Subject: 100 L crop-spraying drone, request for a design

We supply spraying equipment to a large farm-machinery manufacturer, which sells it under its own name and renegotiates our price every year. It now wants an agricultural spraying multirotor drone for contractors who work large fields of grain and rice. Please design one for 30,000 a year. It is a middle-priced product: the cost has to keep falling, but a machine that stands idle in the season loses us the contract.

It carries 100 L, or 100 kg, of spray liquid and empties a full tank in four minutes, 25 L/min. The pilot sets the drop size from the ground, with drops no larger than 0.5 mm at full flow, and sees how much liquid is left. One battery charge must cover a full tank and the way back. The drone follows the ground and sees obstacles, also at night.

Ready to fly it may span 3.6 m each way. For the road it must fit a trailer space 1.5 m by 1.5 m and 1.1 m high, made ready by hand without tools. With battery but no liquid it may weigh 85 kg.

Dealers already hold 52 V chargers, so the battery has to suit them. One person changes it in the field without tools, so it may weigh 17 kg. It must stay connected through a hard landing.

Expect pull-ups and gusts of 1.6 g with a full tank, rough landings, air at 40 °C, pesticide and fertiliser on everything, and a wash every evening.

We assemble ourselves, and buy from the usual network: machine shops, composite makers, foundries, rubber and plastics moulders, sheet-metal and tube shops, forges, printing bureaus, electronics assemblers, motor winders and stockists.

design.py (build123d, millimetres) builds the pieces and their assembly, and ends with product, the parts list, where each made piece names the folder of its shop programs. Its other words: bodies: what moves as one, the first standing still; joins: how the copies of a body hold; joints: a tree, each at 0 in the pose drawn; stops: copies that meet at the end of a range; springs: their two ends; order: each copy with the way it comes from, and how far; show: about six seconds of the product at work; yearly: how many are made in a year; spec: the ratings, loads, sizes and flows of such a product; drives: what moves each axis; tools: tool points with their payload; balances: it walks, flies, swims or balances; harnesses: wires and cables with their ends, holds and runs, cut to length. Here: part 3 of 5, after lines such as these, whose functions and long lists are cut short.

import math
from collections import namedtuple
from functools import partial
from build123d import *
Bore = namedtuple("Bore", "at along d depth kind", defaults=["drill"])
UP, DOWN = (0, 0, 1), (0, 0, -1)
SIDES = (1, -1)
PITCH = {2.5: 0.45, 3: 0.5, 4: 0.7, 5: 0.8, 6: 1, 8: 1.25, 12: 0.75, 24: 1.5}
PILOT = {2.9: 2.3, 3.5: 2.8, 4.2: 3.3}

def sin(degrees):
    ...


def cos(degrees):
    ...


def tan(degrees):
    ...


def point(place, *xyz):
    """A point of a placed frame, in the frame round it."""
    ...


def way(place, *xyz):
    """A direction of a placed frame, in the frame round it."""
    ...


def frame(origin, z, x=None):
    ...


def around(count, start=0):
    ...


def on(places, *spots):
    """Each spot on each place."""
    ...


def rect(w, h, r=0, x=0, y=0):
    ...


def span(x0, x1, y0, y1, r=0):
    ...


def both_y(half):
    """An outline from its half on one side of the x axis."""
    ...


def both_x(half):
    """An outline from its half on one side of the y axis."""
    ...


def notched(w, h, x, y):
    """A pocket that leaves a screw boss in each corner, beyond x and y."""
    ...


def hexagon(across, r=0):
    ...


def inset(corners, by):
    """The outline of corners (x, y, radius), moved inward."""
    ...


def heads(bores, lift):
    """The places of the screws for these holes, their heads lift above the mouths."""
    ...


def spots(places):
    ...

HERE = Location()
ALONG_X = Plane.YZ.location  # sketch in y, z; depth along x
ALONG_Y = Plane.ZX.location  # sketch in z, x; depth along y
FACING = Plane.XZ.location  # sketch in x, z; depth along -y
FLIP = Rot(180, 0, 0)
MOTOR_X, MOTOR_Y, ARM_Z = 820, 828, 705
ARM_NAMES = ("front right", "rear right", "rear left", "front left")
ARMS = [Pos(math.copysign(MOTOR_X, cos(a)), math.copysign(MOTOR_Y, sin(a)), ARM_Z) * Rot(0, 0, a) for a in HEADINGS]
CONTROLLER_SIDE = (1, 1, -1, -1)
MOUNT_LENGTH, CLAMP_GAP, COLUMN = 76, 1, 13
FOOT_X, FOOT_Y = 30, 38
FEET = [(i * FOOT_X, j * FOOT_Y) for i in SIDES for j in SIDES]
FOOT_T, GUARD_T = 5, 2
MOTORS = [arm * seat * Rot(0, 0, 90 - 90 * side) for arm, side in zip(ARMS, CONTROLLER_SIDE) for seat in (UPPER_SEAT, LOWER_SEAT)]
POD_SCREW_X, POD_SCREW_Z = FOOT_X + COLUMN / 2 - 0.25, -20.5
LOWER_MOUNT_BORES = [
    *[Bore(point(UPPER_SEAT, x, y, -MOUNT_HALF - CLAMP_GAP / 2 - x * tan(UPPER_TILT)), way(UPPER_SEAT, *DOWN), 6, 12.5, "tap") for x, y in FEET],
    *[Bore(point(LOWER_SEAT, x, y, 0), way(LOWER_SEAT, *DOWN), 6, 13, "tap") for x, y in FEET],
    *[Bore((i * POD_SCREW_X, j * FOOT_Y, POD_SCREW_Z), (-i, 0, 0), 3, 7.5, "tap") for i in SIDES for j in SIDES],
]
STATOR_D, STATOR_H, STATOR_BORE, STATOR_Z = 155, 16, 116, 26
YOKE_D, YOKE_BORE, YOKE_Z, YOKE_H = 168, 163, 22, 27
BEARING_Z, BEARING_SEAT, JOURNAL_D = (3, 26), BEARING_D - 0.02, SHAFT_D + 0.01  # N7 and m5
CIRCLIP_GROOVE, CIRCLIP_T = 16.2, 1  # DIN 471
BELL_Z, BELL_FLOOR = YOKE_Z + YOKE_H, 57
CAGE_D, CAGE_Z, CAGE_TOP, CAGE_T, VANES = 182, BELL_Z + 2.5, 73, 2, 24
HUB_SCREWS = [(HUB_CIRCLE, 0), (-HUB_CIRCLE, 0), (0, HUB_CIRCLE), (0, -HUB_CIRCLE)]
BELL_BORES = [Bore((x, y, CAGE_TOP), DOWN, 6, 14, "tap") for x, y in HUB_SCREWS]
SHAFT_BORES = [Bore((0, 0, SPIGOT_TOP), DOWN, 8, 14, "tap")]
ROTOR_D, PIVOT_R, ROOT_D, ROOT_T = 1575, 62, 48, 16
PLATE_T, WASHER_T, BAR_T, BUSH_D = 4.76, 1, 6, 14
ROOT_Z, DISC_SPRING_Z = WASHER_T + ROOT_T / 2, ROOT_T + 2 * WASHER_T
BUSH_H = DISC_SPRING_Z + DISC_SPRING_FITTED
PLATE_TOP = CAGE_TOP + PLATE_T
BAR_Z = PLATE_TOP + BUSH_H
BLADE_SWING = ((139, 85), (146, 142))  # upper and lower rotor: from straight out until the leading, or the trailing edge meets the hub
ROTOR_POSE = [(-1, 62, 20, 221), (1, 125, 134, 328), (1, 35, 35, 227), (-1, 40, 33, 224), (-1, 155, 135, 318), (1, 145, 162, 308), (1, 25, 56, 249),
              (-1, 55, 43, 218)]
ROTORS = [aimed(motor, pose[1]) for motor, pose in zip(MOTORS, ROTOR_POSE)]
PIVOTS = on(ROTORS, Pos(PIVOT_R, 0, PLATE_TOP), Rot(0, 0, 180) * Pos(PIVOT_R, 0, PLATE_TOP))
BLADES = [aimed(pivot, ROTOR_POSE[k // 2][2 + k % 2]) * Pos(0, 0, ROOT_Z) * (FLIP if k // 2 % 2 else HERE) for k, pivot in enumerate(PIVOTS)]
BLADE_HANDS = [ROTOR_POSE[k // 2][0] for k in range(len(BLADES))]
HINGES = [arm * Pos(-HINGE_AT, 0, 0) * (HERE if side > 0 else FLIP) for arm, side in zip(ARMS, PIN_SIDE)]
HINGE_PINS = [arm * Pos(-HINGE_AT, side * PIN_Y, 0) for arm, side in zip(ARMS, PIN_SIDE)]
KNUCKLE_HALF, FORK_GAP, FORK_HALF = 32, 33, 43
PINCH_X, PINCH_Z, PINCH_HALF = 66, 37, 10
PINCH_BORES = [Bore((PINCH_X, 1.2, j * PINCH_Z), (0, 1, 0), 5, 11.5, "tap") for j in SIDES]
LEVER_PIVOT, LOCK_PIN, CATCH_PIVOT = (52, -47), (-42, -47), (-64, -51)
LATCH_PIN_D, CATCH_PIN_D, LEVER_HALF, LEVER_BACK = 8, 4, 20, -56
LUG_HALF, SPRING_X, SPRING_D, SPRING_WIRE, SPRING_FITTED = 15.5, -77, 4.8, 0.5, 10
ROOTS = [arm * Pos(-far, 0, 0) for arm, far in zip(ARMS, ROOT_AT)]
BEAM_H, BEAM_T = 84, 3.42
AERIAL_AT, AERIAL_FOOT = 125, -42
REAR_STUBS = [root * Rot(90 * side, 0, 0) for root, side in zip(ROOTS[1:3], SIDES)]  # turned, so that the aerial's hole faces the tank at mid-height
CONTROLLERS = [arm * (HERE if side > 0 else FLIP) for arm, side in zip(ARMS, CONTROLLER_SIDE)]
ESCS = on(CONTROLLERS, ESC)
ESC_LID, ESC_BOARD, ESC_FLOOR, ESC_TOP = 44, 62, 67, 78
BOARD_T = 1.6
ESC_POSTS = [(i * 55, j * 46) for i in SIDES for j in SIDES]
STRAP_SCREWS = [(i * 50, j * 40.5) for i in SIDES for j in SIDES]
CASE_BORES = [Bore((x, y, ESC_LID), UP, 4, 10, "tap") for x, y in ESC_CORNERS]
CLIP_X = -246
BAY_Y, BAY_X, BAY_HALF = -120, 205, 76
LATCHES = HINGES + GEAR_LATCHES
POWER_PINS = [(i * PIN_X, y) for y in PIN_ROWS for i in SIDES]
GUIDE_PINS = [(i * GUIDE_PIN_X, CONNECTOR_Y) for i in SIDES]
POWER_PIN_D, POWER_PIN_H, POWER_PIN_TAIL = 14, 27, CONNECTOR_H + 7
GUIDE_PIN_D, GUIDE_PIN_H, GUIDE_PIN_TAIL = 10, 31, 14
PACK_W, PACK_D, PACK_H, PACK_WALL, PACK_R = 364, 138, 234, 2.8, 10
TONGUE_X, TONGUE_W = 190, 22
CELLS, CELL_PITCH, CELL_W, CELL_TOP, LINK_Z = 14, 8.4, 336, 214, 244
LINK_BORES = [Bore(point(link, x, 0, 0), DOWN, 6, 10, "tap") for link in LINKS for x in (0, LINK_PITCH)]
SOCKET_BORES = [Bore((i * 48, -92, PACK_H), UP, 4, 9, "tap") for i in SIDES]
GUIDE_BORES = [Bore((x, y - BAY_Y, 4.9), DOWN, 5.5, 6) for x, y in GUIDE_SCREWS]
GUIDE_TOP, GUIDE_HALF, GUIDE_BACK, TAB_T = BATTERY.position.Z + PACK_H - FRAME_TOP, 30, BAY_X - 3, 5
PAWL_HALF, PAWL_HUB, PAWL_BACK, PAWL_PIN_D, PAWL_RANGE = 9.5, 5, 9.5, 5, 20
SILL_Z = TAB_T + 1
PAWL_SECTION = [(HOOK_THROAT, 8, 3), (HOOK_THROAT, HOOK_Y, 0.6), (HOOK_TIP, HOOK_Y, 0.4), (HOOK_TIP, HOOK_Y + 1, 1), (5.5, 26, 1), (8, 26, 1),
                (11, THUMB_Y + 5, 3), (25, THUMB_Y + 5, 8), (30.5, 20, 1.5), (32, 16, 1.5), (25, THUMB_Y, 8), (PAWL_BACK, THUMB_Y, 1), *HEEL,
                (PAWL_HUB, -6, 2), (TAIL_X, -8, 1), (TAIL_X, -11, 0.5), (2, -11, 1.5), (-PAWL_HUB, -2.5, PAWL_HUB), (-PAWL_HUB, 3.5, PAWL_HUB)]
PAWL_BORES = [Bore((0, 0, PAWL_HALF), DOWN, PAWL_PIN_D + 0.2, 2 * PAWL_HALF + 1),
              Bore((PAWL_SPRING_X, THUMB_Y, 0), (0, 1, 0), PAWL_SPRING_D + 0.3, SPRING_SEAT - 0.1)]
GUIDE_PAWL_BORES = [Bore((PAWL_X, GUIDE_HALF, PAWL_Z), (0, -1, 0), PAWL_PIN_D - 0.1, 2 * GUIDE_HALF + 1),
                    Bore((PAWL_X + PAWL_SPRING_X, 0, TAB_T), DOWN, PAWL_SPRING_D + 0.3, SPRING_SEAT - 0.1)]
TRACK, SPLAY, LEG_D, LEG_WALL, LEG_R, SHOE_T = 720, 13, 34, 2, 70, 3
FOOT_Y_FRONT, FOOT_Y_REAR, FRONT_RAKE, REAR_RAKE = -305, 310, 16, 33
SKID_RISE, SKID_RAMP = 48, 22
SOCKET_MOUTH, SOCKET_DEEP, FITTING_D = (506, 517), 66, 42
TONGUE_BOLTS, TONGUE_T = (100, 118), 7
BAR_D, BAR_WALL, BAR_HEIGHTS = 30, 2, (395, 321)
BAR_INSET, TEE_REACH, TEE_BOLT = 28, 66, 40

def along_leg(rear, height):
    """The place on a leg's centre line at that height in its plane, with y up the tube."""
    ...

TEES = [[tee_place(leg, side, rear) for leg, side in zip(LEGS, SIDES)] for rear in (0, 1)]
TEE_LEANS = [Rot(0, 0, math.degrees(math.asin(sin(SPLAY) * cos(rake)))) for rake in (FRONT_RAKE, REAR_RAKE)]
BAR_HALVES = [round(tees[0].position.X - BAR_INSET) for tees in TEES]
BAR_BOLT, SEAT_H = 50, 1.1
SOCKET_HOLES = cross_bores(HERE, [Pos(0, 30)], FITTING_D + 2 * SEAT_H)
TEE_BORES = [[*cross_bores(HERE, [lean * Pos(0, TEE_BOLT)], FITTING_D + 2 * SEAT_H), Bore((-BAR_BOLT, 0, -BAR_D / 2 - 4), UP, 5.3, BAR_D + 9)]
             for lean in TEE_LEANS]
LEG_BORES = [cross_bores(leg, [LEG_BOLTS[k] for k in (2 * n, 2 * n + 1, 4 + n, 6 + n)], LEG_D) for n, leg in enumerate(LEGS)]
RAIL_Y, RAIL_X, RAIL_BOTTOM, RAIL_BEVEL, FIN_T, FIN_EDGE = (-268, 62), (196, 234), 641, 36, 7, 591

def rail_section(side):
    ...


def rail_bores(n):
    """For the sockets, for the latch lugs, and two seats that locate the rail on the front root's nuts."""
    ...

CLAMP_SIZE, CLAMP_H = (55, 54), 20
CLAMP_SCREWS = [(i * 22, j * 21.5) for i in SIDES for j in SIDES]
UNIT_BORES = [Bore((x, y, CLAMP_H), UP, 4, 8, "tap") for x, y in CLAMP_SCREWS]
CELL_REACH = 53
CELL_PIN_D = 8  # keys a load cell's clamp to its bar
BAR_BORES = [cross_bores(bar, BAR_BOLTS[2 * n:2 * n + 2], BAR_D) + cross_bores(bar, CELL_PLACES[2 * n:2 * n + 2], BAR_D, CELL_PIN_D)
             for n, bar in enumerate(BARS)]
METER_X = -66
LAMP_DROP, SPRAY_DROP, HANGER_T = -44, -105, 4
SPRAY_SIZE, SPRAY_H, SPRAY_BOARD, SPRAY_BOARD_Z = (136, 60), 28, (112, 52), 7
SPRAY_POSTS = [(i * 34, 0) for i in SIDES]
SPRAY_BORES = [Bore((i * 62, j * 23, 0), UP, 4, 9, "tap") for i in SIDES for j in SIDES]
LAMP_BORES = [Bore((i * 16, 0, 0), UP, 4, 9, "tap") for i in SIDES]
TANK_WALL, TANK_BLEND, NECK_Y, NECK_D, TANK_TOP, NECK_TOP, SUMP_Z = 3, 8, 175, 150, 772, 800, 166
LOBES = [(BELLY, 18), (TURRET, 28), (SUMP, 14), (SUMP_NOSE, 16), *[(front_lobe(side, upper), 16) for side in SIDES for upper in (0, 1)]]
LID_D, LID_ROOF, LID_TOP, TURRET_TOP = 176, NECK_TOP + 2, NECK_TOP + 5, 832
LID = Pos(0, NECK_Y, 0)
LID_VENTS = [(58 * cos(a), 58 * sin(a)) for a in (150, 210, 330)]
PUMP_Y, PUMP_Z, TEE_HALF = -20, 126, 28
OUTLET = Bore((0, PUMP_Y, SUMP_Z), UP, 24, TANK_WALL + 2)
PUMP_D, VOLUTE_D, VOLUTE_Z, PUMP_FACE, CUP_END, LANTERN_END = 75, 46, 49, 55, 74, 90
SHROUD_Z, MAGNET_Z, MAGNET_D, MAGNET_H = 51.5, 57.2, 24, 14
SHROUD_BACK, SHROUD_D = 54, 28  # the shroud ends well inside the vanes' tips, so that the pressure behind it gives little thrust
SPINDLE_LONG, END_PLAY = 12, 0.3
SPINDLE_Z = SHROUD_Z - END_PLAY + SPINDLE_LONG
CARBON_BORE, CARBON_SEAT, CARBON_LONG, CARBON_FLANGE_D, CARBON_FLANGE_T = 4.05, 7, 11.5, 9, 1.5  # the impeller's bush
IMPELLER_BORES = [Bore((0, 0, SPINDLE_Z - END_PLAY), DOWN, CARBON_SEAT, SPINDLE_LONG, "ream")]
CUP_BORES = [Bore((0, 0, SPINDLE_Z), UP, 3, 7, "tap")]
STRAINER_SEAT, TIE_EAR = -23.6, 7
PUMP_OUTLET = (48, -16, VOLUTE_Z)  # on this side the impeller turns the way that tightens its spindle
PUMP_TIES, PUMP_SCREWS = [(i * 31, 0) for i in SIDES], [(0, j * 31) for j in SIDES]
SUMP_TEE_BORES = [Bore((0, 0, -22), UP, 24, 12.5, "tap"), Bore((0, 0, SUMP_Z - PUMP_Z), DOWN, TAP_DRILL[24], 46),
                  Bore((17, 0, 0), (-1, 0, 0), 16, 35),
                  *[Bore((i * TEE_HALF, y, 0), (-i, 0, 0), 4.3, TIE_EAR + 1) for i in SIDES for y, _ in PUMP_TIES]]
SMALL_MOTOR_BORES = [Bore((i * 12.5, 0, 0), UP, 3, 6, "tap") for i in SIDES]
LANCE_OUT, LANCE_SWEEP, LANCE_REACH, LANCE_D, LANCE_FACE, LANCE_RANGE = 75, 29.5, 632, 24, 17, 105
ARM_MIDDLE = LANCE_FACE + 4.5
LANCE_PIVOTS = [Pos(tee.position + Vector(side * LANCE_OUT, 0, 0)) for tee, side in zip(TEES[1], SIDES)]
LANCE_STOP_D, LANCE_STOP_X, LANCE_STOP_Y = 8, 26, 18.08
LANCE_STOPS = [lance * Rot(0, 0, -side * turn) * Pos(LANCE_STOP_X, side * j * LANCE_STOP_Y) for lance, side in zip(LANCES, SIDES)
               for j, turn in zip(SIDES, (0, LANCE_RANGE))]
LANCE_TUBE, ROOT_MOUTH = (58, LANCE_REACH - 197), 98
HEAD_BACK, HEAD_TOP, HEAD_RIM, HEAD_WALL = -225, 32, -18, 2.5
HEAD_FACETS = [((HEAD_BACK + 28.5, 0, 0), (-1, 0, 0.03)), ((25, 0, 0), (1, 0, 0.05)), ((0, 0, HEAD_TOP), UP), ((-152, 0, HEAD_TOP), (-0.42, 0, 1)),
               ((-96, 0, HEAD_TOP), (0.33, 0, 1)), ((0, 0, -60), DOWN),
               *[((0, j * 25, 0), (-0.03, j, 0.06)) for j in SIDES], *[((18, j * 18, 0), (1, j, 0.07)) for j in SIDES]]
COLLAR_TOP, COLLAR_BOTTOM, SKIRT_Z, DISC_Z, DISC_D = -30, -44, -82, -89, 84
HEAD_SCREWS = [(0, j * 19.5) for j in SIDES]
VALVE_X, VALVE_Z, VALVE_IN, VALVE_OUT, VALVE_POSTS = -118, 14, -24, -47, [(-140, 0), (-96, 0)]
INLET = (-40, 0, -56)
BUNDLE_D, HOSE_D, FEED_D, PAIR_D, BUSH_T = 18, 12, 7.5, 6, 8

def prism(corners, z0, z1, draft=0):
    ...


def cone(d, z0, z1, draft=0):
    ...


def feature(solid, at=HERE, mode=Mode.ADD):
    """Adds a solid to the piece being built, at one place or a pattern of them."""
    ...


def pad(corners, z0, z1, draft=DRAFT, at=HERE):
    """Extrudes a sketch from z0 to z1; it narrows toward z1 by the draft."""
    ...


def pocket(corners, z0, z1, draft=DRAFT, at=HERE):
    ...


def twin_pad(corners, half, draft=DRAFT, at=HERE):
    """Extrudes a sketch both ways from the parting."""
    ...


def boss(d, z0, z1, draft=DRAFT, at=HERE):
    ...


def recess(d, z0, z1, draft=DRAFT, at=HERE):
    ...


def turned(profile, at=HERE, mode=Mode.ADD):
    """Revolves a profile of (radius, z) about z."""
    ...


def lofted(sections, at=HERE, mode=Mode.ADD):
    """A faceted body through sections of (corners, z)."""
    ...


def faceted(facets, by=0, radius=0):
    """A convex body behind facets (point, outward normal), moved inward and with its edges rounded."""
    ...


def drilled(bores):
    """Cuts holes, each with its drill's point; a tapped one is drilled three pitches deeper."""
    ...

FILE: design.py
def make_pack_socket():
    with BuildPart() as socket:
        pad(span(-55, 55, -143, -98, 8), PACK_H, PACK_H + 31, 0)
        pad(span(-55, 55, -110, -64, 3), PACK_H, LINK_Z, 0)
        recess(POWER_PIN_D + 0.06, PACK_H, PACK_H + 27, 0, spots([(x, y - BAY_Y) for x, y in POWER_PINS]))
        recess(GUIDE_PIN_D + 0.4, PACK_H, PACK_H + 29, 0, spots([(x, y - BAY_Y) for x, y in GUIDE_PINS]))
        drilled(LINK_BORES[:3:2] + SOCKET_BORES)
    return socket.part


def make_battery_guide(moulded=False):
    """Hangs on the side beam; z from the beam's top."""
    with BuildPart() as guide:
        pad(both_x([(GUIDE_HALF, GUIDE_TOP, 2), (GUIDE_HALF, -70, 3), (20, -85, 3), (20, -150, 4)]), BAY_X - 0.2, TONGUE_X - 4, 0.5, ALONG_X)
        pad(span(-26, 26, 0, TAB_T), BAY_X - 1, BAY_X + 16, 0.6, ALONG_X)
        pocket(span(-TONGUE_W / 2 - 0.4, TONGUE_W / 2 + 0.4, -160, 30), TONGUE_X - 4, TONGUE_X + 0.3, 1, ALONG_X)
        pocket(rect(14, 18.5, 1), TONGUE_X - 4, GUIDE_BACK, 1, on([ALONG_X], *spots([(j * 20.6, z) for j in SIDES for z in (5, -16, -37, -58)])))
        pocket(rect(3.5, 60, 1), TONGUE_X - 4, GUIDE_BACK, 1, on([ALONG_X], *spots([(j * 15.6, -115) for j in SIDES])))
        for j in SIDES:
            pocket([(j * 14, -69.5, 1), (j * 27, -69.5, 1), (j * 19, -81, 1), (j * 14, -81, 1)], TONGUE_X - 4, GUIDE_BACK, 1, ALONG_X)
        pocket(rect(21, 25, 1), TONGUE_X, GUIDE_BACK, 1, on([ALONG_X], *spots([(0, z) for z in range(-25, -140, -27)])))
        pocket(span(-10.5, 10.5, -10.5, GUIDE_TOP + 5, 1), TONGUE_X, GUIDE_BACK, 1, ALONG_X)  # the catch's room
        pocket(span(-PAWL_HALF - 0.5, PAWL_HALF + 0.5, SILL_Z, GUIDE_TOP + 5, 0.5), BAY_X - 0.2, GUIDE_BACK - 1, -1, ALONG_X)
        pocket(span(-40, 40, -160, 1 - BEAM_H), RAIL_X[0] - 0.4, BAY_X, -1, ALONG_X)
        if not moulded:
            drilled(GUIDE_BORES + GUIDE_PAWL_BORES)
    return guide.part


def make_battery_catch():
    """The pack's ear pushes it aside by its ramp. Its tail stops it shut; a thumb on its lever opens it."""
    with BuildPart() as catch:
        pad(PAWL_SECTION, -PAWL_HALF, PAWL_HALF, 0)
        drilled(PAWL_BORES)
    return catch.part


# Landing gear


def leg_corners():
    """The leg's centre line as corners, without their bend radius."""
    def half(rear):
        foot, rake, hand = (FOOT_Y_REAR, REAR_RAKE, -1) if rear else (FOOT_Y_FRONT, FRONT_RAKE, 1)
        bend = 90 + rake + SKID_RAMP
        apex = Vector(foot, LEG_R) + Vector(-hand * sin(bend / 2 - SKID_RAMP), -cos(bend / 2 - SKID_RAMP)) * (LEG_R / cos(bend / 2))
        return [point(along_leg(rear, SOCKET_MOUTH[rear]), 0, SOCKET_DEEP - 0.5)[:2], (apex.X, apex.Y),
                (apex.X + hand * (SKID_RISE - apex.Y) / tan(SKID_RAMP), SKID_RISE)]

    return half(0) + half(1)[::-1]


def make_leg(n):
    with BuildPart() as leg:
        with BuildLine() as path:
            FilletPolyline(*leg_corners(), radius=LEG_R)
        with BuildSketch(Plane(leg_corners()[0], z_dir=(sin(FRONT_RAKE), cos(FRONT_RAKE), 0))):
            Circle(LEG_D / 2)
            Circle(LEG_D / 2 - LEG_WALL, mode=Mode.SUBTRACT)
        sweep(path=path.wire())
        drilled(LEG_BORES[n])
    return leg.part


def make_crossbar(n):
    with BuildPart() as bar:
        turned(span(BAR_D / 2 - BAR_WALL, BAR_D / 2, -BAR_HALVES[n], BAR_HALVES[n]), ALONG_X)
        drilled(BAR_BORES[n])
    return bar.part


def bolt_seat(d, at, high=0.5):
    """Flats for a cross bolt and its nut."""
    for side in SIDES:
        boss(13, side * (d / 2 - 3.5), side * (d / 2 + high), 5, at)

def make_leg_socket(cast=False):
    with BuildPart() as socket:
        turned([(0, 0), (FITTING_D / 2, 0), (FITTING_D / 2, 42), (FITTING_D / 2 + 1.5, 44), (FITTING_D / 2 + 1.5, SOCKET_DEEP + 2),
                (FITTING_D / 2 - 2, SOCKET_DEEP + 4), (0, SOCKET_DEEP + 5)], ALONG_Y)
        twin_pad(both_x([(21, SOCKET_DEEP), (17, TONGUE_BOLTS[1] + 9, 10)]), TONGUE_T / 2, 3)
        lofted([(span(-2.3, 2.3, SOCKET_DEEP, TONGUE_BOLTS[1] + 4), -3), (span(-1.7, 1.7, SOCKET_DEEP + 0.5, TONGUE_BOLTS[0] + 10), -17)],
               spots([(i * 11, 0) for i in SIDES]))
        bolt_seat(FITTING_D, Pos(0, 30), SEAT_H)
        recess(LEG_D + 1.3, 0, SOCKET_DEEP, 0.53, ALONG_Y)
        recess(6.9, -TONGUE_T / 2, TONGUE_T / 2, 2, spots([(0, y) for y in TONGUE_BOLTS]))
        if not cast:
            drilled(SOCKET_HOLES)
    return socket.part


def tee_body(lean):
    """The trough for the crossbar, and its gusset."""
    r = BAR_D / 2
    turned([(r - 1, -TEE_REACH - 0.3), (r + 3.5, -TEE_REACH), (r + 3.5, 0.7 - BAR_INSET), (r - 1, 1 - BAR_INSET)], ALONG_X)
    bolt_seat(BAR_D + 7, Pos(-BAR_BOLT, 0))
    pocket(span(-80, 0, -20, 20), 0, 30, 0)
    pad([(2 - TEE_REACH, 20), point(lean, -10, 46)[:2], point(lean, -10, -52)[:2], (2 - TEE_REACH, -20)], 0, -3, 3)
    pad(span(4 - TEE_REACH, 0, -1.9, 1.9), -2, -9, 2, spots([(0, j * (r + 2.2)) for j in SIDES]))
    recess(BAR_D, -80, 1.5 - BAR_INSET, 0, ALONG_X)


def tee_bores(lean):
    bolt_seat(FITTING_D, lean * Pos(0, TEE_BOLT), SEAT_H)
    turned([(0, -55), (LEG_D / 2 + 0.6, -55), (LEG_D / 2 + 0.05, 0), (LEG_D / 2 + 0.6, 55), (0, 55)], lean * ALONG_Y, Mode.SUBTRACT)


def make_tee_cap():
    r = BAR_D / 2
    with BuildPart() as cap:
        turned([(0, -TEE_REACH - 1), (r + 3.5, -TEE_REACH), (r + 3.5, 1.5 - BAR_INSET), (0, 2.5 - BAR_INSET)], ALONG_X)
        bolt_seat(BAR_D + 7, Pos(-BAR_BOLT, 0))
        recess(BAR_D, -80, 0, 0, ALONG_X)
        recess(5.4, 0, BAR_D, 0, Pos(-BAR_BOLT, 0))
        pocket(span(-80, 0, -20, 20), 0.3, -30, 0)
    return cap.part


def make_front_tee(cast=False):
    with BuildPart() as tee:
        tee_body(TEE_LEANS[0])
        boss(FITTING_D, -55, 55, 0, TEE_LEANS[0] * ALONG_Y)
        tee_bores(TEE_LEANS[0])
        if not cast:
            drilled(TEE_BORES[0])
    return tee.part


def lance_seat(n):
    """The lance's pivot in the rear tee's frame: level, with x outward."""
    return TEES[1][n].inverse() * LANCE_PIVOTS[n] * Rot(0, 0, 180 * n)


def lance_bores(n):
    """For the pivot bolt and the two stop pins."""
    stops = [TEES[1][n].inverse() * stop for stop in LANCE_STOPS[2 * n:2 * n + 2]]
    return [Bore(point(seat, 0, 0, LANCE_FACE + 9), way(seat, *DOWN), d, 11, kind)
            for seat, d, kind in ((lance_seat(n), 8.2, "drill"), *[(stop, LANCE_STOP_D, "ream") for stop in stops])]


def make_rear_tee(n, cast=False):
    """Carries the arm under which a lance turns."""
    level = lance_seat(1) * Pos(0, 0, ARM_MIDDLE)
    stations = ((-LANCE_OUT - 4, ARM_MIDDLE * tan(REAR_RAKE), 16, 5), (-20, 0, 41, 4.5), (19, 0, 41, 4.5), (36, 0, 24, 4.5))  # place, shift, half width, half thickness
    with BuildPart() as tee:
        tee_body(TEE_LEANS[1])
        for end, draft, keep in ((55, 1, Keep.TOP), (-55, 0.6, Keep.BOTTOM)):
            add((TEE_LEANS[1] * ALONG_Y * cone(FITTING_D, end, -end, -draft)).split(Plane(level), keep))
        lofted([([(y + u, v) for u, v in both_y([(w, 0), (w - 4, t), (4 - w, t), (-w, 0)])], x) for x, y, w, t in stations], level * ALONG_X)
        pocket(span(LANCE_OUT + 29, 150, -60, 60), -60, 60, 0, TEE_LEANS[1])
        tee_bores(TEE_LEANS[1])
        if n == 0:
            mirror(about=Plane.XY, mode=Mode.REPLACE)
        if not cast:
            drilled(TEE_BORES[1] + lance_bores(n))
    return tee.part


def make_leg_collar():
    with BuildPart() as collar:
        boss(FITTING_D + 3, -19, 19, 1)
        recess(LEG_D + 0.8, -19, 19, 0.52)
    return collar.part


def make_shoe():
    """Bonded under a bend of the leg, whose centre is the origin."""
    with BuildPart() as shoe:
        Torus(LEG_R, LEG_D / 2 + SHOE_T)
        Torus(LEG_R, LEG_D / 2 + 0.1, mode=Mode.SUBTRACT)
        feature(prism(rect(50, 60), LEG_R, LEG_R + 30, 8), FACING, Mode.INTERSECT)
    return shoe.part


def make_rail(n):
    outside, void = rail_section(SIDES[n])
    with BuildPart() as rail:
        pad(outside, -RAIL_Y[0], -RAIL_Y[1] - 20, 0, FACING)
        pocket(void, -RAIL_Y[0], -RAIL_Y[1] - 20, 0, FACING)
        pocket(span(-80, 80, 0, 80), 0, ARM_Z, 0, Pos(SIDES[n] * RAIL_X[1], RAIL_Y[1]) * Rot(0, 0, SIDES[n] * RAIL_BEVEL))
        drilled(rail_bores(n))
    return rail.part


def make_latch_block(section, holes):
    with BuildPart() as block:
        pad(section, -LUG_HALF, LUG_HALF, 0)
        drilled(holes)
    return block.part


def make_bar_clamp():
    with BuildPart() as clamp:
        pad(rect(*CLAMP_SIZE, 6), CLAMP_GAP / 2, CLAMP_H)
        saddle = ALONG_X * cone(BAR_D + 6, -40, 40)
        for i in SIDES:
            feature(prism(span(i * 1.5, i * 16.5, -24, 24, 2), CLAMP_H, 0, 1) - saddle, mode=Mode.SUBTRACT)
            feature(prism(span(i * 19, i * 24.8, -17, 17, 1.5), CLAMP_H, 0, 1) - saddle, mode=Mode.SUBTRACT)
        boss(CELL_PIN_D + 8, CLAMP_H, 5)
        recess(BAR_D, -40, 40, 0, ALONG_X)
        recess(CELL_PIN_D + 0.5, 10, CLAMP_H, 0.6)
        recess(4.9, 0, CLAMP_H, 0.6, spots(CLAMP_SCREWS))
    return clamp.part


def make_load_cell():
    with BuildPart() as cell:
        pad(rect(54, 52, 5), CLAMP_H, CLAMP_H + 12, 0)
        turned([(0, CLAMP_H), (8, CLAMP_H), (8, CELL_REACH - 5), (7, CELL_REACH - 4), (0, CELL_REACH - 4)])
        drilled(UNIT_BORES)
    return cell.part


def make_small_radar():
    with BuildPart() as radar:
        pad(rect(84, 64, 10), CLAMP_H, CLAMP_H + 26, 4)
        drilled(UNIT_BORES)
    return radar.part


def make_flow_meter():
    with BuildPart() as meter:
        pad(rect(54, 52, 5), CLAMP_H, CLAMP_H + 16, 0)
        pad(rect(130, 40, 6, -METER_X), CLAMP_H + 14, CLAMP_H + 56, 0)
        drilled(UNIT_BORES)
    return meter.part


def make_hanger():
    plate = both_x([(14, 0), (24, -22), (24, SPRAY_DROP + 38, 4), (SPRAY_SIZE[0] / 2, SPRAY_DROP + SPRAY_SIZE[1] / 2, 6),
                    (SPRAY_SIZE[0] / 2, SPRAY_DROP - SPRAY_SIZE[1] / 2, 6)])
    with BuildPart() as hanger:
        boss(BAR_D + 8, -24, 24, 0, ALONG_X)
        feature(prism(both_x([(23.5, -20), (12, 20)]), -30, 30), mode=Mode.INTERSECT)
        twin_pad(plate, HANGER_T / 2, 3)
        turned([(0, -30), (BAR_D / 2 + 0.35, -30), (BAR_D / 2 + 0.05, 0), (BAR_D / 2 + 0.35, 30), (0, 30)], ALONG_X, Mode.SUBTRACT)
        posts = spots([(x, y + SPRAY_DROP) for x, y in SPRAY_POSTS])
        boss(6.6, 1, HANGER_T / 2 + SPRAY_BOARD_Z, 1, posts)
        recess(PILOT[2.9], HANGER_T / 2 + SPRAY_BOARD_Z, 0, 0, posts)
        recess(4.5, -HANGER_T, HANGER_T, 0, spots([*[(b.at[0], b.at[1] + SPRAY_DROP) for b in SPRAY_BORES],
                                                   *[(b.at[0], LAMP_DROP) for b in LAMP_BORES]]))
    return hanger.part


def make_spray_case(cast=False):
    with BuildPart() as case:
        pad(rect(*SPRAY_SIZE, 7), 0, SPRAY_H, 1.5)
        pocket(notched(SPRAY_SIZE[0] - 4, SPRAY_SIZE[1] - 4, 58, 19), 0, SPRAY_H - 2, 1.5)
        pocket(rect(110, 80), 0, SPRAY_BOARD_Z + 11, 2)
        pocket(rect(160, 34), 0, SPRAY_BOARD_Z + 14, 2)
        turned([(5, SPRAY_H - 1), (9.5, SPRAY_H - 1), (9, SPRAY_H + 6), (6.5, SPRAY_H + 6)], spots([(-48, 0), (-14, 0), (18, 0)]))
        pad(rect(2, 44), SPRAY_H - 1, SPRAY_H + 4, 3, spots([(x, 0) for x in (36, 42, 48, 54)]))
        if not cast:
            drilled(SPRAY_BORES)
    return case.part


def make_lamp():
    with BuildPart() as lamp:
        pad(rect(86, 46, 8), 0, 28, 0)
        pocket(rect(72, 30, 3), 28, 24, 0)
        drilled(LAMP_BORES)
    return lamp.part


def make_lamp_lens():
    with BuildPart() as lens:
        pad(rect(72, 30, 3), 24, 25, 0)
        boss(11, 25, 28, 25, spots([(x, j * 7) for x in range(-28, 29, 14) for j in SIDES]))
    return lens.part


# Tank


def tank_form(by=0):
    """The tank's outside, or the room inside a wall; the neck has a bead for the lid."""
    r, lobes = NECK_D / 2 - by, [faceted(facets, by, radius - by) for facets, radius in LOBES]
    with BuildPart(mode=Mode.PRIVATE) as form:
        add(lobes)
        fillet(new_edges(*lobes, combined=form.part), TANK_BLEND + by)
        turned([(0, TANK_TOP - 30), (r, TANK_TOP - 30), (r, NECK_TOP - 15), (r + 1.2, NECK_TOP - 11), (r + 1.2, NECK_TOP - 9), (r, NECK_TOP - 4),
                (r, NECK_TOP), (0, NECK_TOP)], LID)
        fillet(form.edges(Select.NEW), TANK_BLEND + by)
    return form.part


def make_tank():
    outside, room = tank_form(), tank_form(TANK_WALL)
    with BuildPart() as tank:
        add(outside)
        add(room, mode=Mode.SUBTRACT)
        drilled([OUTLET])
    return tank.part


def make_tank_lug(rear=False):
    """The socket for a load cell's pin. The rear one bears three quarters of the load, and spreads it by a ribbed plate."""
    with BuildPart() as lug:
        turned([(0, 0), (17, 0), (17, -3), (12.5, -4), (12, -19), (8.8, -19), (8.2, -18), (8.05, -4), (0, -4)])
        if rear:
            pad(rect(150, 56, 8), 0, -3, 2)
            for angle, reach in ((0, 72), (28, 54), (90, 26), (152, 54)):
                lofted([(span(10, reach, -1.6, 1.6), -2.5), (span(10, 13, -1.3, 1.3), -18)], around(2, angle))
    return lug.part


def make_tank_lid():
    r, rim = NECK_D / 2, NECK_TOP - 22
    grip = [(LID_D / 2 * cos(a), LID_D / 2 * sin(a), 10) for a in range(15, 360, 30)]
    with BuildPart() as lid:
        lofted([(grip, rim), (inset(grip, 0.8), LID_TOP - 4), (inset(grip, 4), LID_TOP)])
        pocket(inset(grip, 3), rim, LID_ROOF, 3)
        turned([(r + 1.3, LID_ROOF + 1), (r + 1.5, NECK_TOP - 10), (r + 0.7, NECK_TOP - 13), (r + 1.6, NECK_TOP - 18), (r + 3.4, NECK_TOP - 18),
                (r + 3.8, LID_ROOF + 1)])
        pad(hexagon(66, 8), LID_TOP - 1, TURRET_TOP, 5)
        pocket(hexagon(60, 6), NECK_TOP - 1, TURRET_TOP - 3, 5)
        recess(40, TURRET_TOP - 3, TURRET_TOP, 0)
        recess(10, NECK_TOP, LID_TOP, 0, spots(LID_VENTS))
    return lid.part


def make_filler_cap():
    with BuildPart() as cap:
        pad(both_y([(27, 27, 25), (-20, 27, 20), (-42, 8, 6)]), 0, 4, 2)
        turned([(17.5, 1), (17.8, -6), (19.2, -6), (20.55, -3.6), (20.35, -3), (20.35, 1)])
    return cap.part


def make_vent():
    with BuildPart() as vent:
        turned([(0, 1), (4.2, 1), (4.2, -5), (4.8, -5), (5.35, -3.05), (5, -3.05), (5, 0), (9, 0), (8, 3), (0, 3)])
        pocket(rect(12, 1.5), -5, -0.5, 0, around(3))
    return vent.part


# Pumps


def make_sump_tee(moulded=False):
    top = SUMP_Z - PUMP_Z
    with BuildPart() as tee:
        turned([(0, -22), (15, -22), (15, top - 5), (25, top - 3), (25, top), (0, top)])
        boss(26, -TEE_HALF, TEE_HALF, 0, ALONG_X)
        twin_pad(rect(TIE_EAR, 13), 37, 0.6, on([FACING], *spots([(i * (TEE_HALF - TIE_EAR / 2), 0) for i in SIDES])))
        recess(22.5, top, -22, 0.9)
        for side in SIDES:
            recess(20.4, side * TEE_HALF, side * 17, 0.6, ALONG_X)
            recess(15.4, side * 17, side * 13, 2, ALONG_X)
        if not moulded:
            drilled(SUMP_TEE_BORES)
    return tee.part


def make_strainer():
    with BuildPart() as strainer:
        pad(hexagon(30, 2), -30, STRAINER_SEAT, 0)
        turned([(0, STRAINER_SEAT), (12, STRAINER_SEAT), (12, -12), (9, -12), (9, 26), (11.2, 28), (11.2, 30), (8.2, 30), (8.2, -9), (0, -9)])
        pocket(rect(30, 9), -8, 22, 0)
    return strainer.part


def make_pump_housing():
    r, outlet = VOLUTE_D / 2, Pos(0, PUMP_OUTLET[1], VOLUTE_Z) * ALONG_X
    with BuildPart() as housing:
        turned([(0, -8), (9.9, -8), (10, 0), (11.5, 0), (12, 36), (r + 2.6, 39), (r + 3, VOLUTE_Z), (PUMP_D / 2, VOLUTE_Z),
                (PUMP_D / 2 - 0.2, PUMP_FACE), (0, PUMP_FACE)])
        boss(10, 0, PUMP_OUTLET[0], 0, outlet)
        boss(11.6, VOLUTE_Z, 0, 0.6, spots(PUMP_TIES))
        boss(8, VOLUTE_Z, VOLUTE_Z - 5, 1, spots(PUMP_SCREWS))
        turned([(0, -8), (7.4, -8), (8.4, 42), (r - 0.3, 42), (r, PUMP_FACE - 1.5), (r + 2.8, PUMP_FACE - 1.5), (r + 2.8, PUMP_FACE), (0, PUMP_FACE)],
               mode=Mode.SUBTRACT)
        recess(7.6, PUMP_OUTLET[0], 5, 0.55, outlet)
        recess(5.6, PUMP_FACE, 0, 0.55, spots(PUMP_TIES))
        recess(PILOT[3.5], PUMP_FACE, VOLUTE_Z - 5, 0, spots(PUMP_SCREWS))
    return housing.part


def make_pump_cup(moulded=False):
    """Keeps the liquid from the motor; the magnets couple through its wall."""
    r = MAGNET_D / 2 + 0.8
    with BuildPart() as cup:
        turned([(PUMP_D / 2, PUMP_FACE), (PUMP_D / 2 - 0.1, PUMP_FACE + 2.5), (r + 1.8, PUMP_FACE + 2.5), (r + 1.5, CUP_END), (0, CUP_END),
                (0, CUP_END - 2.5), (1, CUP_END - 2.5),
                (1.1, SPINDLE_Z), (3.8, SPINDLE_Z), (4, CUP_END - 2), (r, CUP_END - 2), (r + 0.3, PUMP_FACE), (VOLUTE_D / 2 - 1.6, PUMP_FACE),
                (VOLUTE_D / 2 - 1.5, PUMP_FACE - 2),
                (VOLUTE_D / 2 - 0.2, PUMP_FACE - 2), (VOLUTE_D / 2 - 0.1, PUMP_FACE)])
        recess(4.4, PUMP_FACE, PUMP_FACE + 3, 0, spots(PUMP_TIES + PUMP_SCREWS))
        if not moulded:
            drilled(CUP_BORES)
    return cup.part


def make_spindle():
    """A shoulder screw, whose head takes the impeller's thrust."""
    with BuildPart() as spindle:
        turned([(0, -6), (1.2, -6), (1.5, -5.7), (1.5, 0), (2, 0), (2, SPINDLE_LONG), (3.5, SPINDLE_LONG), (3.5, SPINDLE_LONG + 3),
                (0, SPINDLE_LONG + 3)])
        pocket(hexagon(2), SPINDLE_LONG + 3, SPINDLE_LONG + 1, 0)
    return spindle.part


def make_impeller(moulded=False):
    with BuildPart() as impeller:
        turned([(3.1, SHROUD_Z), (SHROUD_D / 2, SHROUD_Z), (SHROUD_D / 2 - 0.1, SHROUD_BACK), (6.2, SHROUD_BACK), (6, MAGNET_Z), (5, MAGNET_Z),
                (5, SPINDLE_Z - END_PLAY), (3.3, SPINDLE_Z - END_PLAY)])
        for edge in (43, SHROUD_BACK):
            pad(span(7, 20, -1, 1), SHROUD_Z, edge, 1.5, around(6))
        recess(CARBON_FLANGE_D + 0.3, SHROUD_Z, SHROUD_Z + CARBON_FLANGE_T, 2)
        if not moulded:
            drilled(IMPELLER_BORES)
    return impeller.part


def make_impeller_bush():
    """Runs on the spindle, wetted by the liquid; its flange bears on the spindle's head."""
    with BuildPart() as bush:
        boss(CARBON_FLANGE_D, 0, CARBON_FLANGE_T, 0)
        boss(CARBON_SEAT + 0.05, 0, CARBON_LONG, 0)
        recess(CARBON_BORE, 0, CARBON_LONG, 0)
    return bush.part


def make_drive_magnet():
    with BuildPart() as hub:
        turned([(15.25, 58.2), (19, 58.2), (19, CUP_END + 4), (7, CUP_END + 4), (7, CUP_END + 10), (2.48, CUP_END + 10), (2.48, CUP_END + 1),
                (15.25, CUP_END + 1)])
        pad(span(2, 3, -2, 2), CUP_END + 1, CUP_END + 10, 0)
    return hub.part


def make_lantern():
    with BuildPart() as lantern:
        turned([(PUMP_D / 2, PUMP_FACE + 2.5), (PUMP_D / 2 - 0.1, PUMP_FACE + 6), (23, PUMP_FACE + 6), (22.4, LANTERN_END), (5, LANTERN_END),
                (5, LANTERN_END - 3), (19.8, LANTERN_END - 3), (20.4, PUMP_FACE + 2.5)])
        recess(4.4, PUMP_FACE, PUMP_FACE + 7, 0, spots(PUMP_TIES + PUMP_SCREWS))
        recess(3.4, LANTERN_END - 3, LANTERN_END, 0, spots([b.at for b in SMALL_MOTOR_BORES]))
    return lantern.part


def make_small_motor(d, length):
    """A sealed brushless motor with its driver; its face is at z = 0, and the shaft points to -z."""
    with BuildPart() as motor:
        turned([(2.55, 0), (d / 2, 0), (d / 2, length, 2), (0, length), (0, length - 4), (2.55, length - 4)])
        drilled(SMALL_MOTOR_BORES)
    return motor.part


def make_small_shaft(inside, outside, bores=()):
    with BuildPart() as shaft:
        boss(5, -outside, inside - 4, 0)
        pocket(span(2, 3, -3, 3), -outside, 10 - outside, 0)
        if bores:
            drilled(bores)
    return shaft.part


def make_hose_clamp():
    """The hose's end under the band is drawn as part of it."""
    with BuildPart() as clamp:
        turned(span(5, 7, -8, -1))
        pad(span(6, 9.5, -2, 2), -8, -1, 0)
    return clamp.part


def make_o_ring(bore, cord):
    with BuildPart() as ring:
        Torus((bore + cord) / 2, cord / 2)
    return ring.part


# Lances


def make_lance_root():
    with BuildPart() as root:
        turned([(0, 50), (17.5, 50), (17.5, ROOT_MOUTH - 14), (15, ROOT_MOUTH), (0, ROOT_MOUTH)], ALONG_X)
        pocket(span(40, LANCE_TUBE[0] - 2, -25, 25), -18, 18, 2)
        pad(both_y([(-15, 15, 13), (LANCE_TUBE[0] + 12, 13)]), LANCE_FACE - 7, LANCE_FACE - 1, 2)
        for side in SIDES:
            pad(span(-3, LANCE_TUBE[0] + 4, side * 9.9, side * 13), LANCE_FACE - 6, -15)  # shields the hose
        recess(LANCE_D + 0.8, ROOT_MOUTH, LANCE_TUBE[0], 0.52, ALONG_X)
        recess(22, LANCE_TUBE[0], LANCE_TUBE[0] - 4, 2, ALONG_X)
        recess(8.4, LANCE_FACE - 1, LANCE_FACE - 7, 1)
    return root.part


def make_lance_head():
    tube_end = LANCE_TUBE[1] - LANCE_REACH
    with BuildPart() as head:
        add(faceted(HEAD_FACETS, 0, 9))
        feature(faceted(HEAD_FACETS, HEAD_WALL, 9 - HEAD_WALL), mode=Mode.SUBTRACT)
        boss(LANCE_D + 7, tube_end + 2, HEAD_BACK, 1, ALONG_X)
        for x, y in HEAD_SCREWS:
            feature(prism(rect(6, 9, 1, x, y + math.copysign(1, y)), 10, COLLAR_TOP, 0.6) & faceted(HEAD_FACETS, 1, 8))
        for x, y in VALVE_POSTS:
            boss(7, HEAD_TOP - 1.5, VALVE_Z, 1, Pos(x, y))
        pocket([(-250, -80), (-250, -27), (-176, -27), (-168, HEAD_RIM), (-36, HEAD_RIM), (-26, COLLAR_TOP), (50, COLLAR_TOP), (50, -80)], -50, 50,
               0, FACING)
        recess(LANCE_D + 0.7, HEAD_BACK, tube_end, 0.52, ALONG_X)
        recess(20, tube_end, tube_end + 5, 2, ALONG_X)
        recess(PILOT[2.9] + 0.1, COLLAR_TOP, COLLAR_TOP + 11, 0.6, spots(HEAD_SCREWS))
        recess(PILOT[2.9] + 0.1, VALVE_Z, VALVE_Z + 14, 0.6, spots(VALVE_POSTS))
    return head.part


def make_valve():
    with BuildPart() as valve:
        pad(rect(54, 12, 4, VALVE_X), -2, 0, 0)
        pad(rect(30, 26, 4, VALVE_X), -40, -2, 0)
        boss(17, VALVE_X - 18, VALVE_X, 0, Pos(0, 0, VALVE_IN) * ALONG_X)
        boss(17, VALVE_X - 13, VALVE_X + 17, 0, Pos(0, 0, VALVE_OUT) * ALONG_X)
        recess(3.3, -2, 0, 0, spots(VALVE_POSTS))
    return valve.part


def make_atomizer_collar():
    with BuildPart() as collar:
        turned([(3.5, COLLAR_TOP), (28, COLLAR_TOP, 1), (28.4, COLLAR_BOTTOM), (26, COLLAR_BOTTOM), (25.6, COLLAR_TOP - 3), (8.4, COLLAR_TOP - 3),
                (8.2, COLLAR_TOP - 9), (6, COLLAR_TOP - 9), (6, COLLAR_TOP - 3), (3.5, COLLAR_TOP - 3)])
        recess(3.4, COLLAR_TOP, COLLAR_TOP - 3, 0, spots(HEAD_SCREWS + [b.at for b in SMALL_MOTOR_BORES]))
    return collar.part


def make_atomizer_housing():
    """The liquid enters from the side and falls on the middle of the disc."""
    inlet, roof = Pos(0, 0, INLET[2]) * ALONG_X, COLLAR_BOTTOM - 2.5
    with BuildPart() as housing:
        turned([(4, COLLAR_BOTTOM), (26.6, COLLAR_BOTTOM), (27.2, -68), (DISC_D / 2 + 1, SKIRT_Z + 3), (DISC_D / 2 + 1.2, SKIRT_Z),
                (DISC_D / 2 - 1, SKIRT_Z), (25, -69.5), (24.3, roof), (4, roof)])
        boss(10, INLET[0], -9, 0, inlet)
        pad(span(-25, -8.8, -5.2, 5.2), roof + 1, INLET[2], 1)
        pocket(span(-23.5, -11, -2.8, 2.8, 1), COLLAR_BOTTOM, INLET[2] + 5.5)
        recess(7, INLET[0], -8, 0.55, inlet)
        boss(9.4, roof + 1, COLLAR_TOP - 3, 1, spots(HEAD_SCREWS))
        recess(6.6, roof, COLLAR_TOP - 5, 1, spots(HEAD_SCREWS))
        recess(3.3, COLLAR_TOP - 5, COLLAR_TOP - 3, 0, spots(HEAD_SCREWS))
    return housing.part


def make_disc():
    with BuildPart() as disc:
        turned([(0, DISC_Z), (DISC_D / 2, DISC_Z), (DISC_D / 2 - 0.1, DISC_Z + 1.8), (5.2, DISC_Z + 2.4), (4.9, DISC_Z + 12), (0, DISC_Z + 12)])
        pad(span(16, DISC_D / 2 - 1, -0.6, 0.6), DISC_Z + 1, DISC_Z + 5, 2, around(24))
        feature(cone(5.04, DISC_Z + 3, DISC_Z + 12) - prism(span(2.02, 3, -3, 3), DISC_Z, 0), mode=Mode.SUBTRACT)
        recess(2.8, DISC_Z, DISC_Z + 3, 0)
    return disc.part


# Cable holds


def make_bush(d, *holes):
    """For a bore of d, into which it is squeezed."""
    with BuildPart() as bush:
        boss(d + 0.6, -BUSH_T / 2, BUSH_T / 2, 0)
        for bore, y in holes:
            recess(bore, -BUSH_T, BUSH_T, 0, Pos(0, y))
    return bush.part


def make_cable_clip():
    with BuildPart() as clip:
        boss(BUNDLE_D + 4, -6, 6, 0)
        pad(both_y([(6, 5), (11.5, 5), (11.5, 13), (13, 13)]), -6, 6, 0)
        recess(BUNDLE_D, -6, 6, 0)
    return clip.part


# Where the pieces are, what they are, how they are joined, and how they move


def copies(piece, places):
    return [place * piece for place in places]


def made(folder, material, finish, bores=(), **more):
    return {"folder": folder, "material": material, "finish": finish, **threads(bores), **more}


def unit(name, finish, grams, bores=(), **more):
    return {"bought": name, "finish": finish, "grams": grams, **threads(bores), **more}


def threads(bores):
    tapped = [{"male": False, "d": b.d, "pitch": PITCH[b.d], "from": b.at, "to": Vector(b.at) + Vector(b.along) * b.depth}
              for b in bores if b.kind == "tap"]
    return {"threads": tapped} if tapped else {}


def stud(d, start, end):
    return {"male": True, "d": d, "pitch": PITCH[d], "from": start, "to": end}


def clinch_nut(d):
    return unit(f"self-clinching nut M{d}, knurled and undercut, shank 2.2", "stainless steel", 1, [Bore((0, 0, 2), DOWN, d, 4.2, "tap")])


def named(names, n=0, of=1):
    """The copies of these pieces on the n-th of several like assemblies."""
    counts = {name: len(PLACES[name]) // of for name in names.split(", ")}
    return [f"{name}-{n * count + k + 1}" for name, count in counts.items() for k in range(count)]


def place_of(copy):
    name, number = copy.lstrip("@").rsplit("-", 1)
    return PLACES[name][int(number) - 1]


def fit(what, travel, towards=UP):
    """Steps for copies that come from a direction of their own frame; like copies that come the same way share a step."""
    steps = {}
    for copy in what:
        heading = tuple(round(v, 6) for v in way(place_of(copy), *towards))
        steps.setdefault((copy.rsplit("-", 1)[0], heading), {"put": [], "from": heading, "travel": travel})["put"].append(copy)
    return list(steps.values())


def built(name, first, steps, place, *path):
    """A group that is built aside on its first copy, and comes in along a path in the frame of place."""
    moves = [way(place, *move) for move in path]
    return [{"group": name, "steps": [{"put": first}, *steps]}, {"put": ["@" + name], "path": moves}]


def joined(first, second, how):
    """Joins each copy of one piece to the copy of another that carries it."""
    return [[copy, named(second)[k * len(PLACES[second]) // len(PLACES[first])], how] for k, copy in enumerate(named(first))]


def hinge(name, base, moves, place, **more):
    return {"name": name, "type": "hinge", "on": base, "moves": moves, "at": point(place, 0, 0, 0), "axis": way(place, *UP), **more}


NYLON, DIE_CAST, SHEET, PROFILE = "PA6-GF30", "aluminium A380", "aluminium 5052-H32", "aluminium 6061-T6"
BEAM_SHEET = "aluminium 6061-T4"  # aged to T6 after bending
BLACK, BLACK_PAINT, CARBON = "#1c1e21 plastic", "#1c1e21 paint", "#26292c plastic"
PALE, PALE_PAINT, GREY, GREY_PAINT, DARK_GREY, ORANGE = "#cfd2d3 plastic", "#cfd2d3 paint", "#b4b9bd plastic", "#b4b9bd paint", "#757c83 plastic", "#f2601c plastic"
OUT, BACK = (1, 0, 0), (-1, 0, 0)
PLACES, PIECES, BODIES = {}, {}, {"frame": []}
JOINS, JOINTS, STOPS, DRIVES, SPRINGS, HARNESSES = [], [], [], [], [], []


# Pods and rotors
PLACES |= {
    "Upper mount": ARMS,
    "Lower mount": ARMS,
    "Outer pod cover": ARMS,
    "Inner pod cover": on(ARMS, Rot(0, 0, 180)),
    "Pod screw": on(ARMS, *[frame((i * (POD_SCREW_X + 2), j * FOOT_Y, POD_SCREW_Z), (i, 0, 0)) for i in SIDES for j in SIDES]),
    "Motor guard": MOTORS,
    "Motor base": MOTORS,
    "Mount bolt": on(MOTORS[::2], *[Pos(x, y, FOOT_T) for x, y in FEET]),
    "Base screw": on(MOTORS[1::2], *[Pos(x, y, FOOT_T) for x, y in FEET]),
    "Stator": on(MOTORS, Pos(0, 0, STATOR_Z)),
    "Bearing outer ring": on(MOTORS, *[Pos(0, 0, z) for z in BEARING_Z]),
    "Bearing inner ring": on(MOTORS, *[Pos(0, 0, z) for z in BEARING_Z]),
    "Motor shaft": ROTORS,
    "Circlip": on(ROTORS, Pos(0, 0, BEARING_Z[0] - CIRCLIP_T - 0.05)),
    "Bell": ROTORS,
    "Yoke": on(ROTORS, Pos(0, 0, YOKE_Z)),
    "Magnet ring": on(ROTORS, Pos(0, 0, STATOR_Z - 0.5)),
    "Shaft screw": on(ROTORS, Pos(0, 0, BELL_FLOOR)),
    "Cooling cage": ROTORS,
    "Cage cover": ROTORS,
    "Hub plate": on(ROTORS, Pos(0, 0, CAGE_TOP)),
    "Clamp bar": on(ROTORS, Pos(0, 0, BAR_Z)),
    "Bar screw": on(ROTORS, *[Pos(x, y, BAR_Z + BAR_T) for x, y in HUB_SCREWS[:2]]),
    "Hub screw": on(ROTORS, *[Pos(x, y, PLATE_TOP) for x, y in HUB_SCREWS[2:]]),
    "Blade bush": PIVOTS,
    "Blade washer": on(PIVOTS, HERE, Pos(0, 0, WASHER_T + ROOT_T)),
    "Blade spring": on(PIVOTS, Pos(0, 0, DISC_SPRING_Z)),
    "Blade bolt": on(PIVOTS, Pos(0, 0, -PLATE_T) * FLIP),
    "Blade nut": on(PIVOTS, Pos(0, 0, BUSH_H + BAR_T)),
    "Rotor blade CCW": [place for place, hand in zip(BLADES, BLADE_HANDS) if hand > 0],
    "Rotor blade CW": [place for place, hand in zip(BLADES, BLADE_HANDS) if hand < 0],
}
ROTOR_MOTOR = "frameless outrunner motor 155 x 16, 36 slots, 42 poles, 60 rpm/V, 52 V, 3.2 kW, 7.5 kW peak"

PIECES |= {
    "Upper mount": made("upper_mount", DIE_CAST, "aluminium"),
    "Lower mount": made("lower_mount", DIE_CAST, "aluminium", LOWER_MOUNT_BORES),
    "Outer pod cover": made("outer_pod_cover", NYLON, BLACK),
    "Inner pod cover": made("inner_pod_cover", NYLON, BLACK),
    "Pod screw": {"bought": "ISO4762 M3x8"},
    "Motor guard": made("motor_guard", NYLON, PALE),
    "Motor base": made("motor_base", DIE_CAST, BLACK_PAINT),
    "Mount bolt": {"bought": "ISO4762 M6x60"},
    "Base screw": {"bought": "ISO4762 M6x16"},
    "Stator": unit(ROTOR_MOTOR, "copper", 950),
    "Magnet ring": unit(ROTOR_MOTOR, "nickel", 190),
    "Bearing outer ring": {"bought": "BEARING 6003"},
    "Bearing inner ring": {"bought": "BEARING 6003"},
    "Motor shaft": made("motor_shaft", "stainless steel 303", "stainless steel", SHAFT_BORES),
    "Circlip": unit("shaft circlip DIN 471 17 x 1", "blackened steel", 1, flexible=True),
    "Bell": made("bell", DIE_CAST, PALE_PAINT, BELL_BORES),
    "Yoke": made("yoke", "mild steel S235", PALE_PAINT),
    "Shaft screw": {"bought": "ISO4762 M8x16"},
    "Cooling cage": made("cooling_cage", NYLON, PALE),
    "Cage cover": made("cage_cover", NYLON, PALE),
    "Hub plate": made("hub_plate", PROFILE, "black anodised aluminium"),
    "Clamp bar": made("clamp_bar", PROFILE, "black anodised aluminium"),
    "Bar screw": {"bought": "ISO7380 M6x40"},
    "Hub screw": {"bought": "ISO7380 M6x16"},
    "Blade bush": made("blade_bush", "stainless steel 303", "stainless steel"),
    "Blade washer": unit("PTFE thrust washer 14.3 x 40 x 1", BLACK, 2, material="PTFE"),
    "Blade spring": unit("disc spring 28 x 14.2 x 0.8, free height 1.8", "stainless steel", 3, flexible=True),
    "Blade bolt": {"bought": "ISO4762 M8x40"},
    "Blade nut": {"bought": "ISO7040 M8"},
    "Rotor blade CCW": made("blade_ccw", NYLON, "#4b5157 plastic"),
    "Rotor blade CW": made("blade_cw", NYLON, "#4b5157 plastic"),
}
JOINS += [*joined("Stator", "Motor base", "glue"), *joined("Bearing outer ring", "Motor base", "press"),
          *joined("Bearing inner ring", "Motor shaft", "press"), *joined("Circlip", "Motor shaft", "snap"),
          *joined("Yoke", "Bell", "glue"), *joined("Magnet ring", "Yoke", "glue"), *joined("Cooling cage", "Cage cover", "weld")]
# Direct drive: at 1600 rpm and 17 N m the rotors lift 175 kg, at 2000 rpm and 27 N m 280 kg.
ROTOR_NAMES = [f"{arm} {level} rotor" for arm in ARM_NAMES for level in ("upper", "lower")]
BLADE_COPIES = [f"Rotor blade {'CCW' if hand > 0 else 'CW'}-{BLADE_HANDS[:k + 1].count(hand)}" for k, hand in enumerate(BLADE_HANDS)]
# For the road: hub and two blades of the front and the rear rotors, upper then lower, in degrees from the arm toward its controller's side
STOWED_POSE, STOWED = ((65, 18, 22), (60, 7, 11), (130, 3, 10), (40, 0, 4)), {}


def bearing_in(place, direction):
    x, y, _ = way(place.inverse(), *direction)
    return round(math.degrees(math.atan2(y, x)), 2)


for k, name in enumerate(ROTOR_NAMES):
    BODIES[name] = named("Bell, Motor shaft, Bearing inner ring, Circlip, Yoke, Magnet ring, Shaft screw, Cooling cage, Cage cover, Hub plate, Clamp bar, Bar screw, Hub screw, "
                         "Blade bush, Blade washer, Blade spring, Blade bolt, Blade nut", k, 8)
    JOINTS.append(hinge(name, f"{ARM_NAMES[k // 2]} arm", name, ROTORS[k] * Pos(0, 0, STATOR_Z)))
    DRIVES.append({"joint": name, "by": named("Stator, Magnet ring", k, 8), "rated": 18, "peak": 32, "speed": 2200 * 6})
    hand = ROTOR_POSE[k][0] * SIDES[k % 2]
    hub, *tips = (bearing_in(ROTORS[k], way(CONTROLLERS[k // 2], -cos(a), sin(a), 0)) for a in STOWED_POSE[2 * ("rear" in name) + k % 2])
    STOWED[name] = hand * (hand * hub % 360)
    for b in (2 * k, 2 * k + 1):
        blade, lag = f"{name} blade {b % 2 + 1}", bearing_in(PIVOTS[b], way(BLADES[b], *OUT))
        BODIES[blade] = [BLADE_COPIES[b]]
        swing = sorted(side * hand * angle - lag for side, angle in zip(SIDES, BLADE_SWING[k % 2]))
        JOINTS.append(hinge(blade, name, blade, PIVOTS[b] * Pos(0, 0, ROOT_Z), range=swing, holds_by=[f"Blade washer-{2 * b + 1}", BLADE_COPIES[b]]))
        STOWED[blade] = (tips[b % 2] - hub + 180 * b + 180) % 360 - 180 - lag


def motor_steps(k):
    """The upper bearing is pressed on the shaft by its inner ring and into the base by its outer ring; the lower one by both rings at once."""
    own = partial(named, n=k, of=8)
    lower, upper = ({"put": named("Bearing outer ring, Bearing inner ring", 2 * k + j, 16), "from": way(MOTORS[k], *DOWN), "travel": z + 20}
                    for j, z in enumerate(BEARING_Z))
    inside = [*built(f"shaft {k + 1}", own("Motor shaft"), [upper], MOTORS[k], (0, 0, 50)), lower, *fit(own("Circlip"), 10, DOWN),
              *fit(own("Stator"), 40)]
    return [*fit(own("Motor guard"), 20), *built(f"motor {k + 1}", own("Motor base"), inside, MOTORS[k], (0, 0, 40)),
            *fit(named("Base screw" if k % 2 else "Mount bolt", k // 2, 4), 110)]


def rotor_steps(k):
    own = partial(named, n=k, of=8)
    washers, blades = own("Blade washer"), BLADE_COPIES[2 * k:2 * k + 2]
    blade_set = [*fit(own("Blade bolt, Blade bush"), 45), *fit(washers[::2], 45), *fit(blades, 70, (0, 0, SIDES[k % 2])), *fit(washers[1::2], 30),
                 *fit(own("Blade spring, Clamp bar, Blade nut"), 45)]
    return [*built(f"bell {k + 1}", own("Yoke"), [*fit(own("Magnet ring"), 30, DOWN), *fit(own("Bell"), 20)], ROTORS[k], (0, 0, 50)),
            *fit(own("Shaft screw"), 40),
            *built(f"cage {k + 1}", own("Cooling cage"), fit(own("Cage cover"), 10), ROTORS[k], (0, 0, 30)),
            *built(f"blade set {k + 1}", own("Hub plate"), blade_set, ROTORS[k], (0, 0, 30)), *fit(own("Hub screw, Bar screw"), 55)]


# Arms
PLACES |= {
    "Root sleeve": ROOTS,
    "Front stub": ROOTS[::3],
    "Rear stub": REAR_STUBS,
    "Aerial collar": on(REAR_STUBS, Pos(AERIAL_AT, 0, 0)),
    "Hinge fork": HINGES,
    "Hinge knuckle": HINGES,
    "Hinge pin": HINGE_PINS,
    "Hinge spacer": on(HINGE_PINS, Pos(0, 0, KNUCKLE_HALF), FLIP * Pos(0, 0, KNUCKLE_HALF)),
    "Hinge washer": on(HINGE_PINS, FLIP * Pos(0, 0, FORK_HALF)),
    "Hinge screw": on(HINGE_PINS, FLIP * Pos(0, 0, FORK_HALF + 1.6)),
    "Pinch screw": on(HINGES, *heads(PINCH_BORES, PINCH_HALF + 1.25)),
    "Arm tube": CONTROLLERS,
    "Latch lever": LATCHES,
    "Lever pin": on(LATCHES, Pos(*LEVER_PIVOT, -LEVER_HALF)),
    "Lock pin": on(LATCHES, Pos(*LOCK_PIN, -LEVER_HALF)),
    "Catch pin": on(LATCHES, Pos(*CATCH_PIVOT, -LEVER_HALF)),
    "Safety catch": on(LATCHES, Pos(*CATCH_PIVOT)),
    "Catch spring": on(LATCHES, frame((SPRING_X, LEVER_BACK, 0), (0, 1, 0))),
    "Arm clip": [arm * Pos(CLIP_X, 0, 0) * Rot(0, 0, 90 - 90 * side) * ALONG_X for arm, side in zip(ARMS, CONTROLLER_SIDE)],
    "Controller bracket": ESCS,
    "Controller strap": ESCS,
    "Strap screw": on(ESCS, *[Pos(x, y, -4.5) * FLIP for x, y in STRAP_SCREWS]),
    "Controller board": on(ESCS, Pos(0, 0, ESC_BOARD + BOARD_T) * FLIP),
    "Controller board screw": on(ESCS, *[Pos(x, y, ESC_BOARD + BOARD_T) for x, y in ESC_POSTS]),
    "Thermal pad": on(ESCS, Pos(8, 0, ESC_BOARD + BOARD_T)),
    "Controller case": ESCS,
    "Controller case screw": on(ESCS, *heads(CASE_BORES, 3)),
}
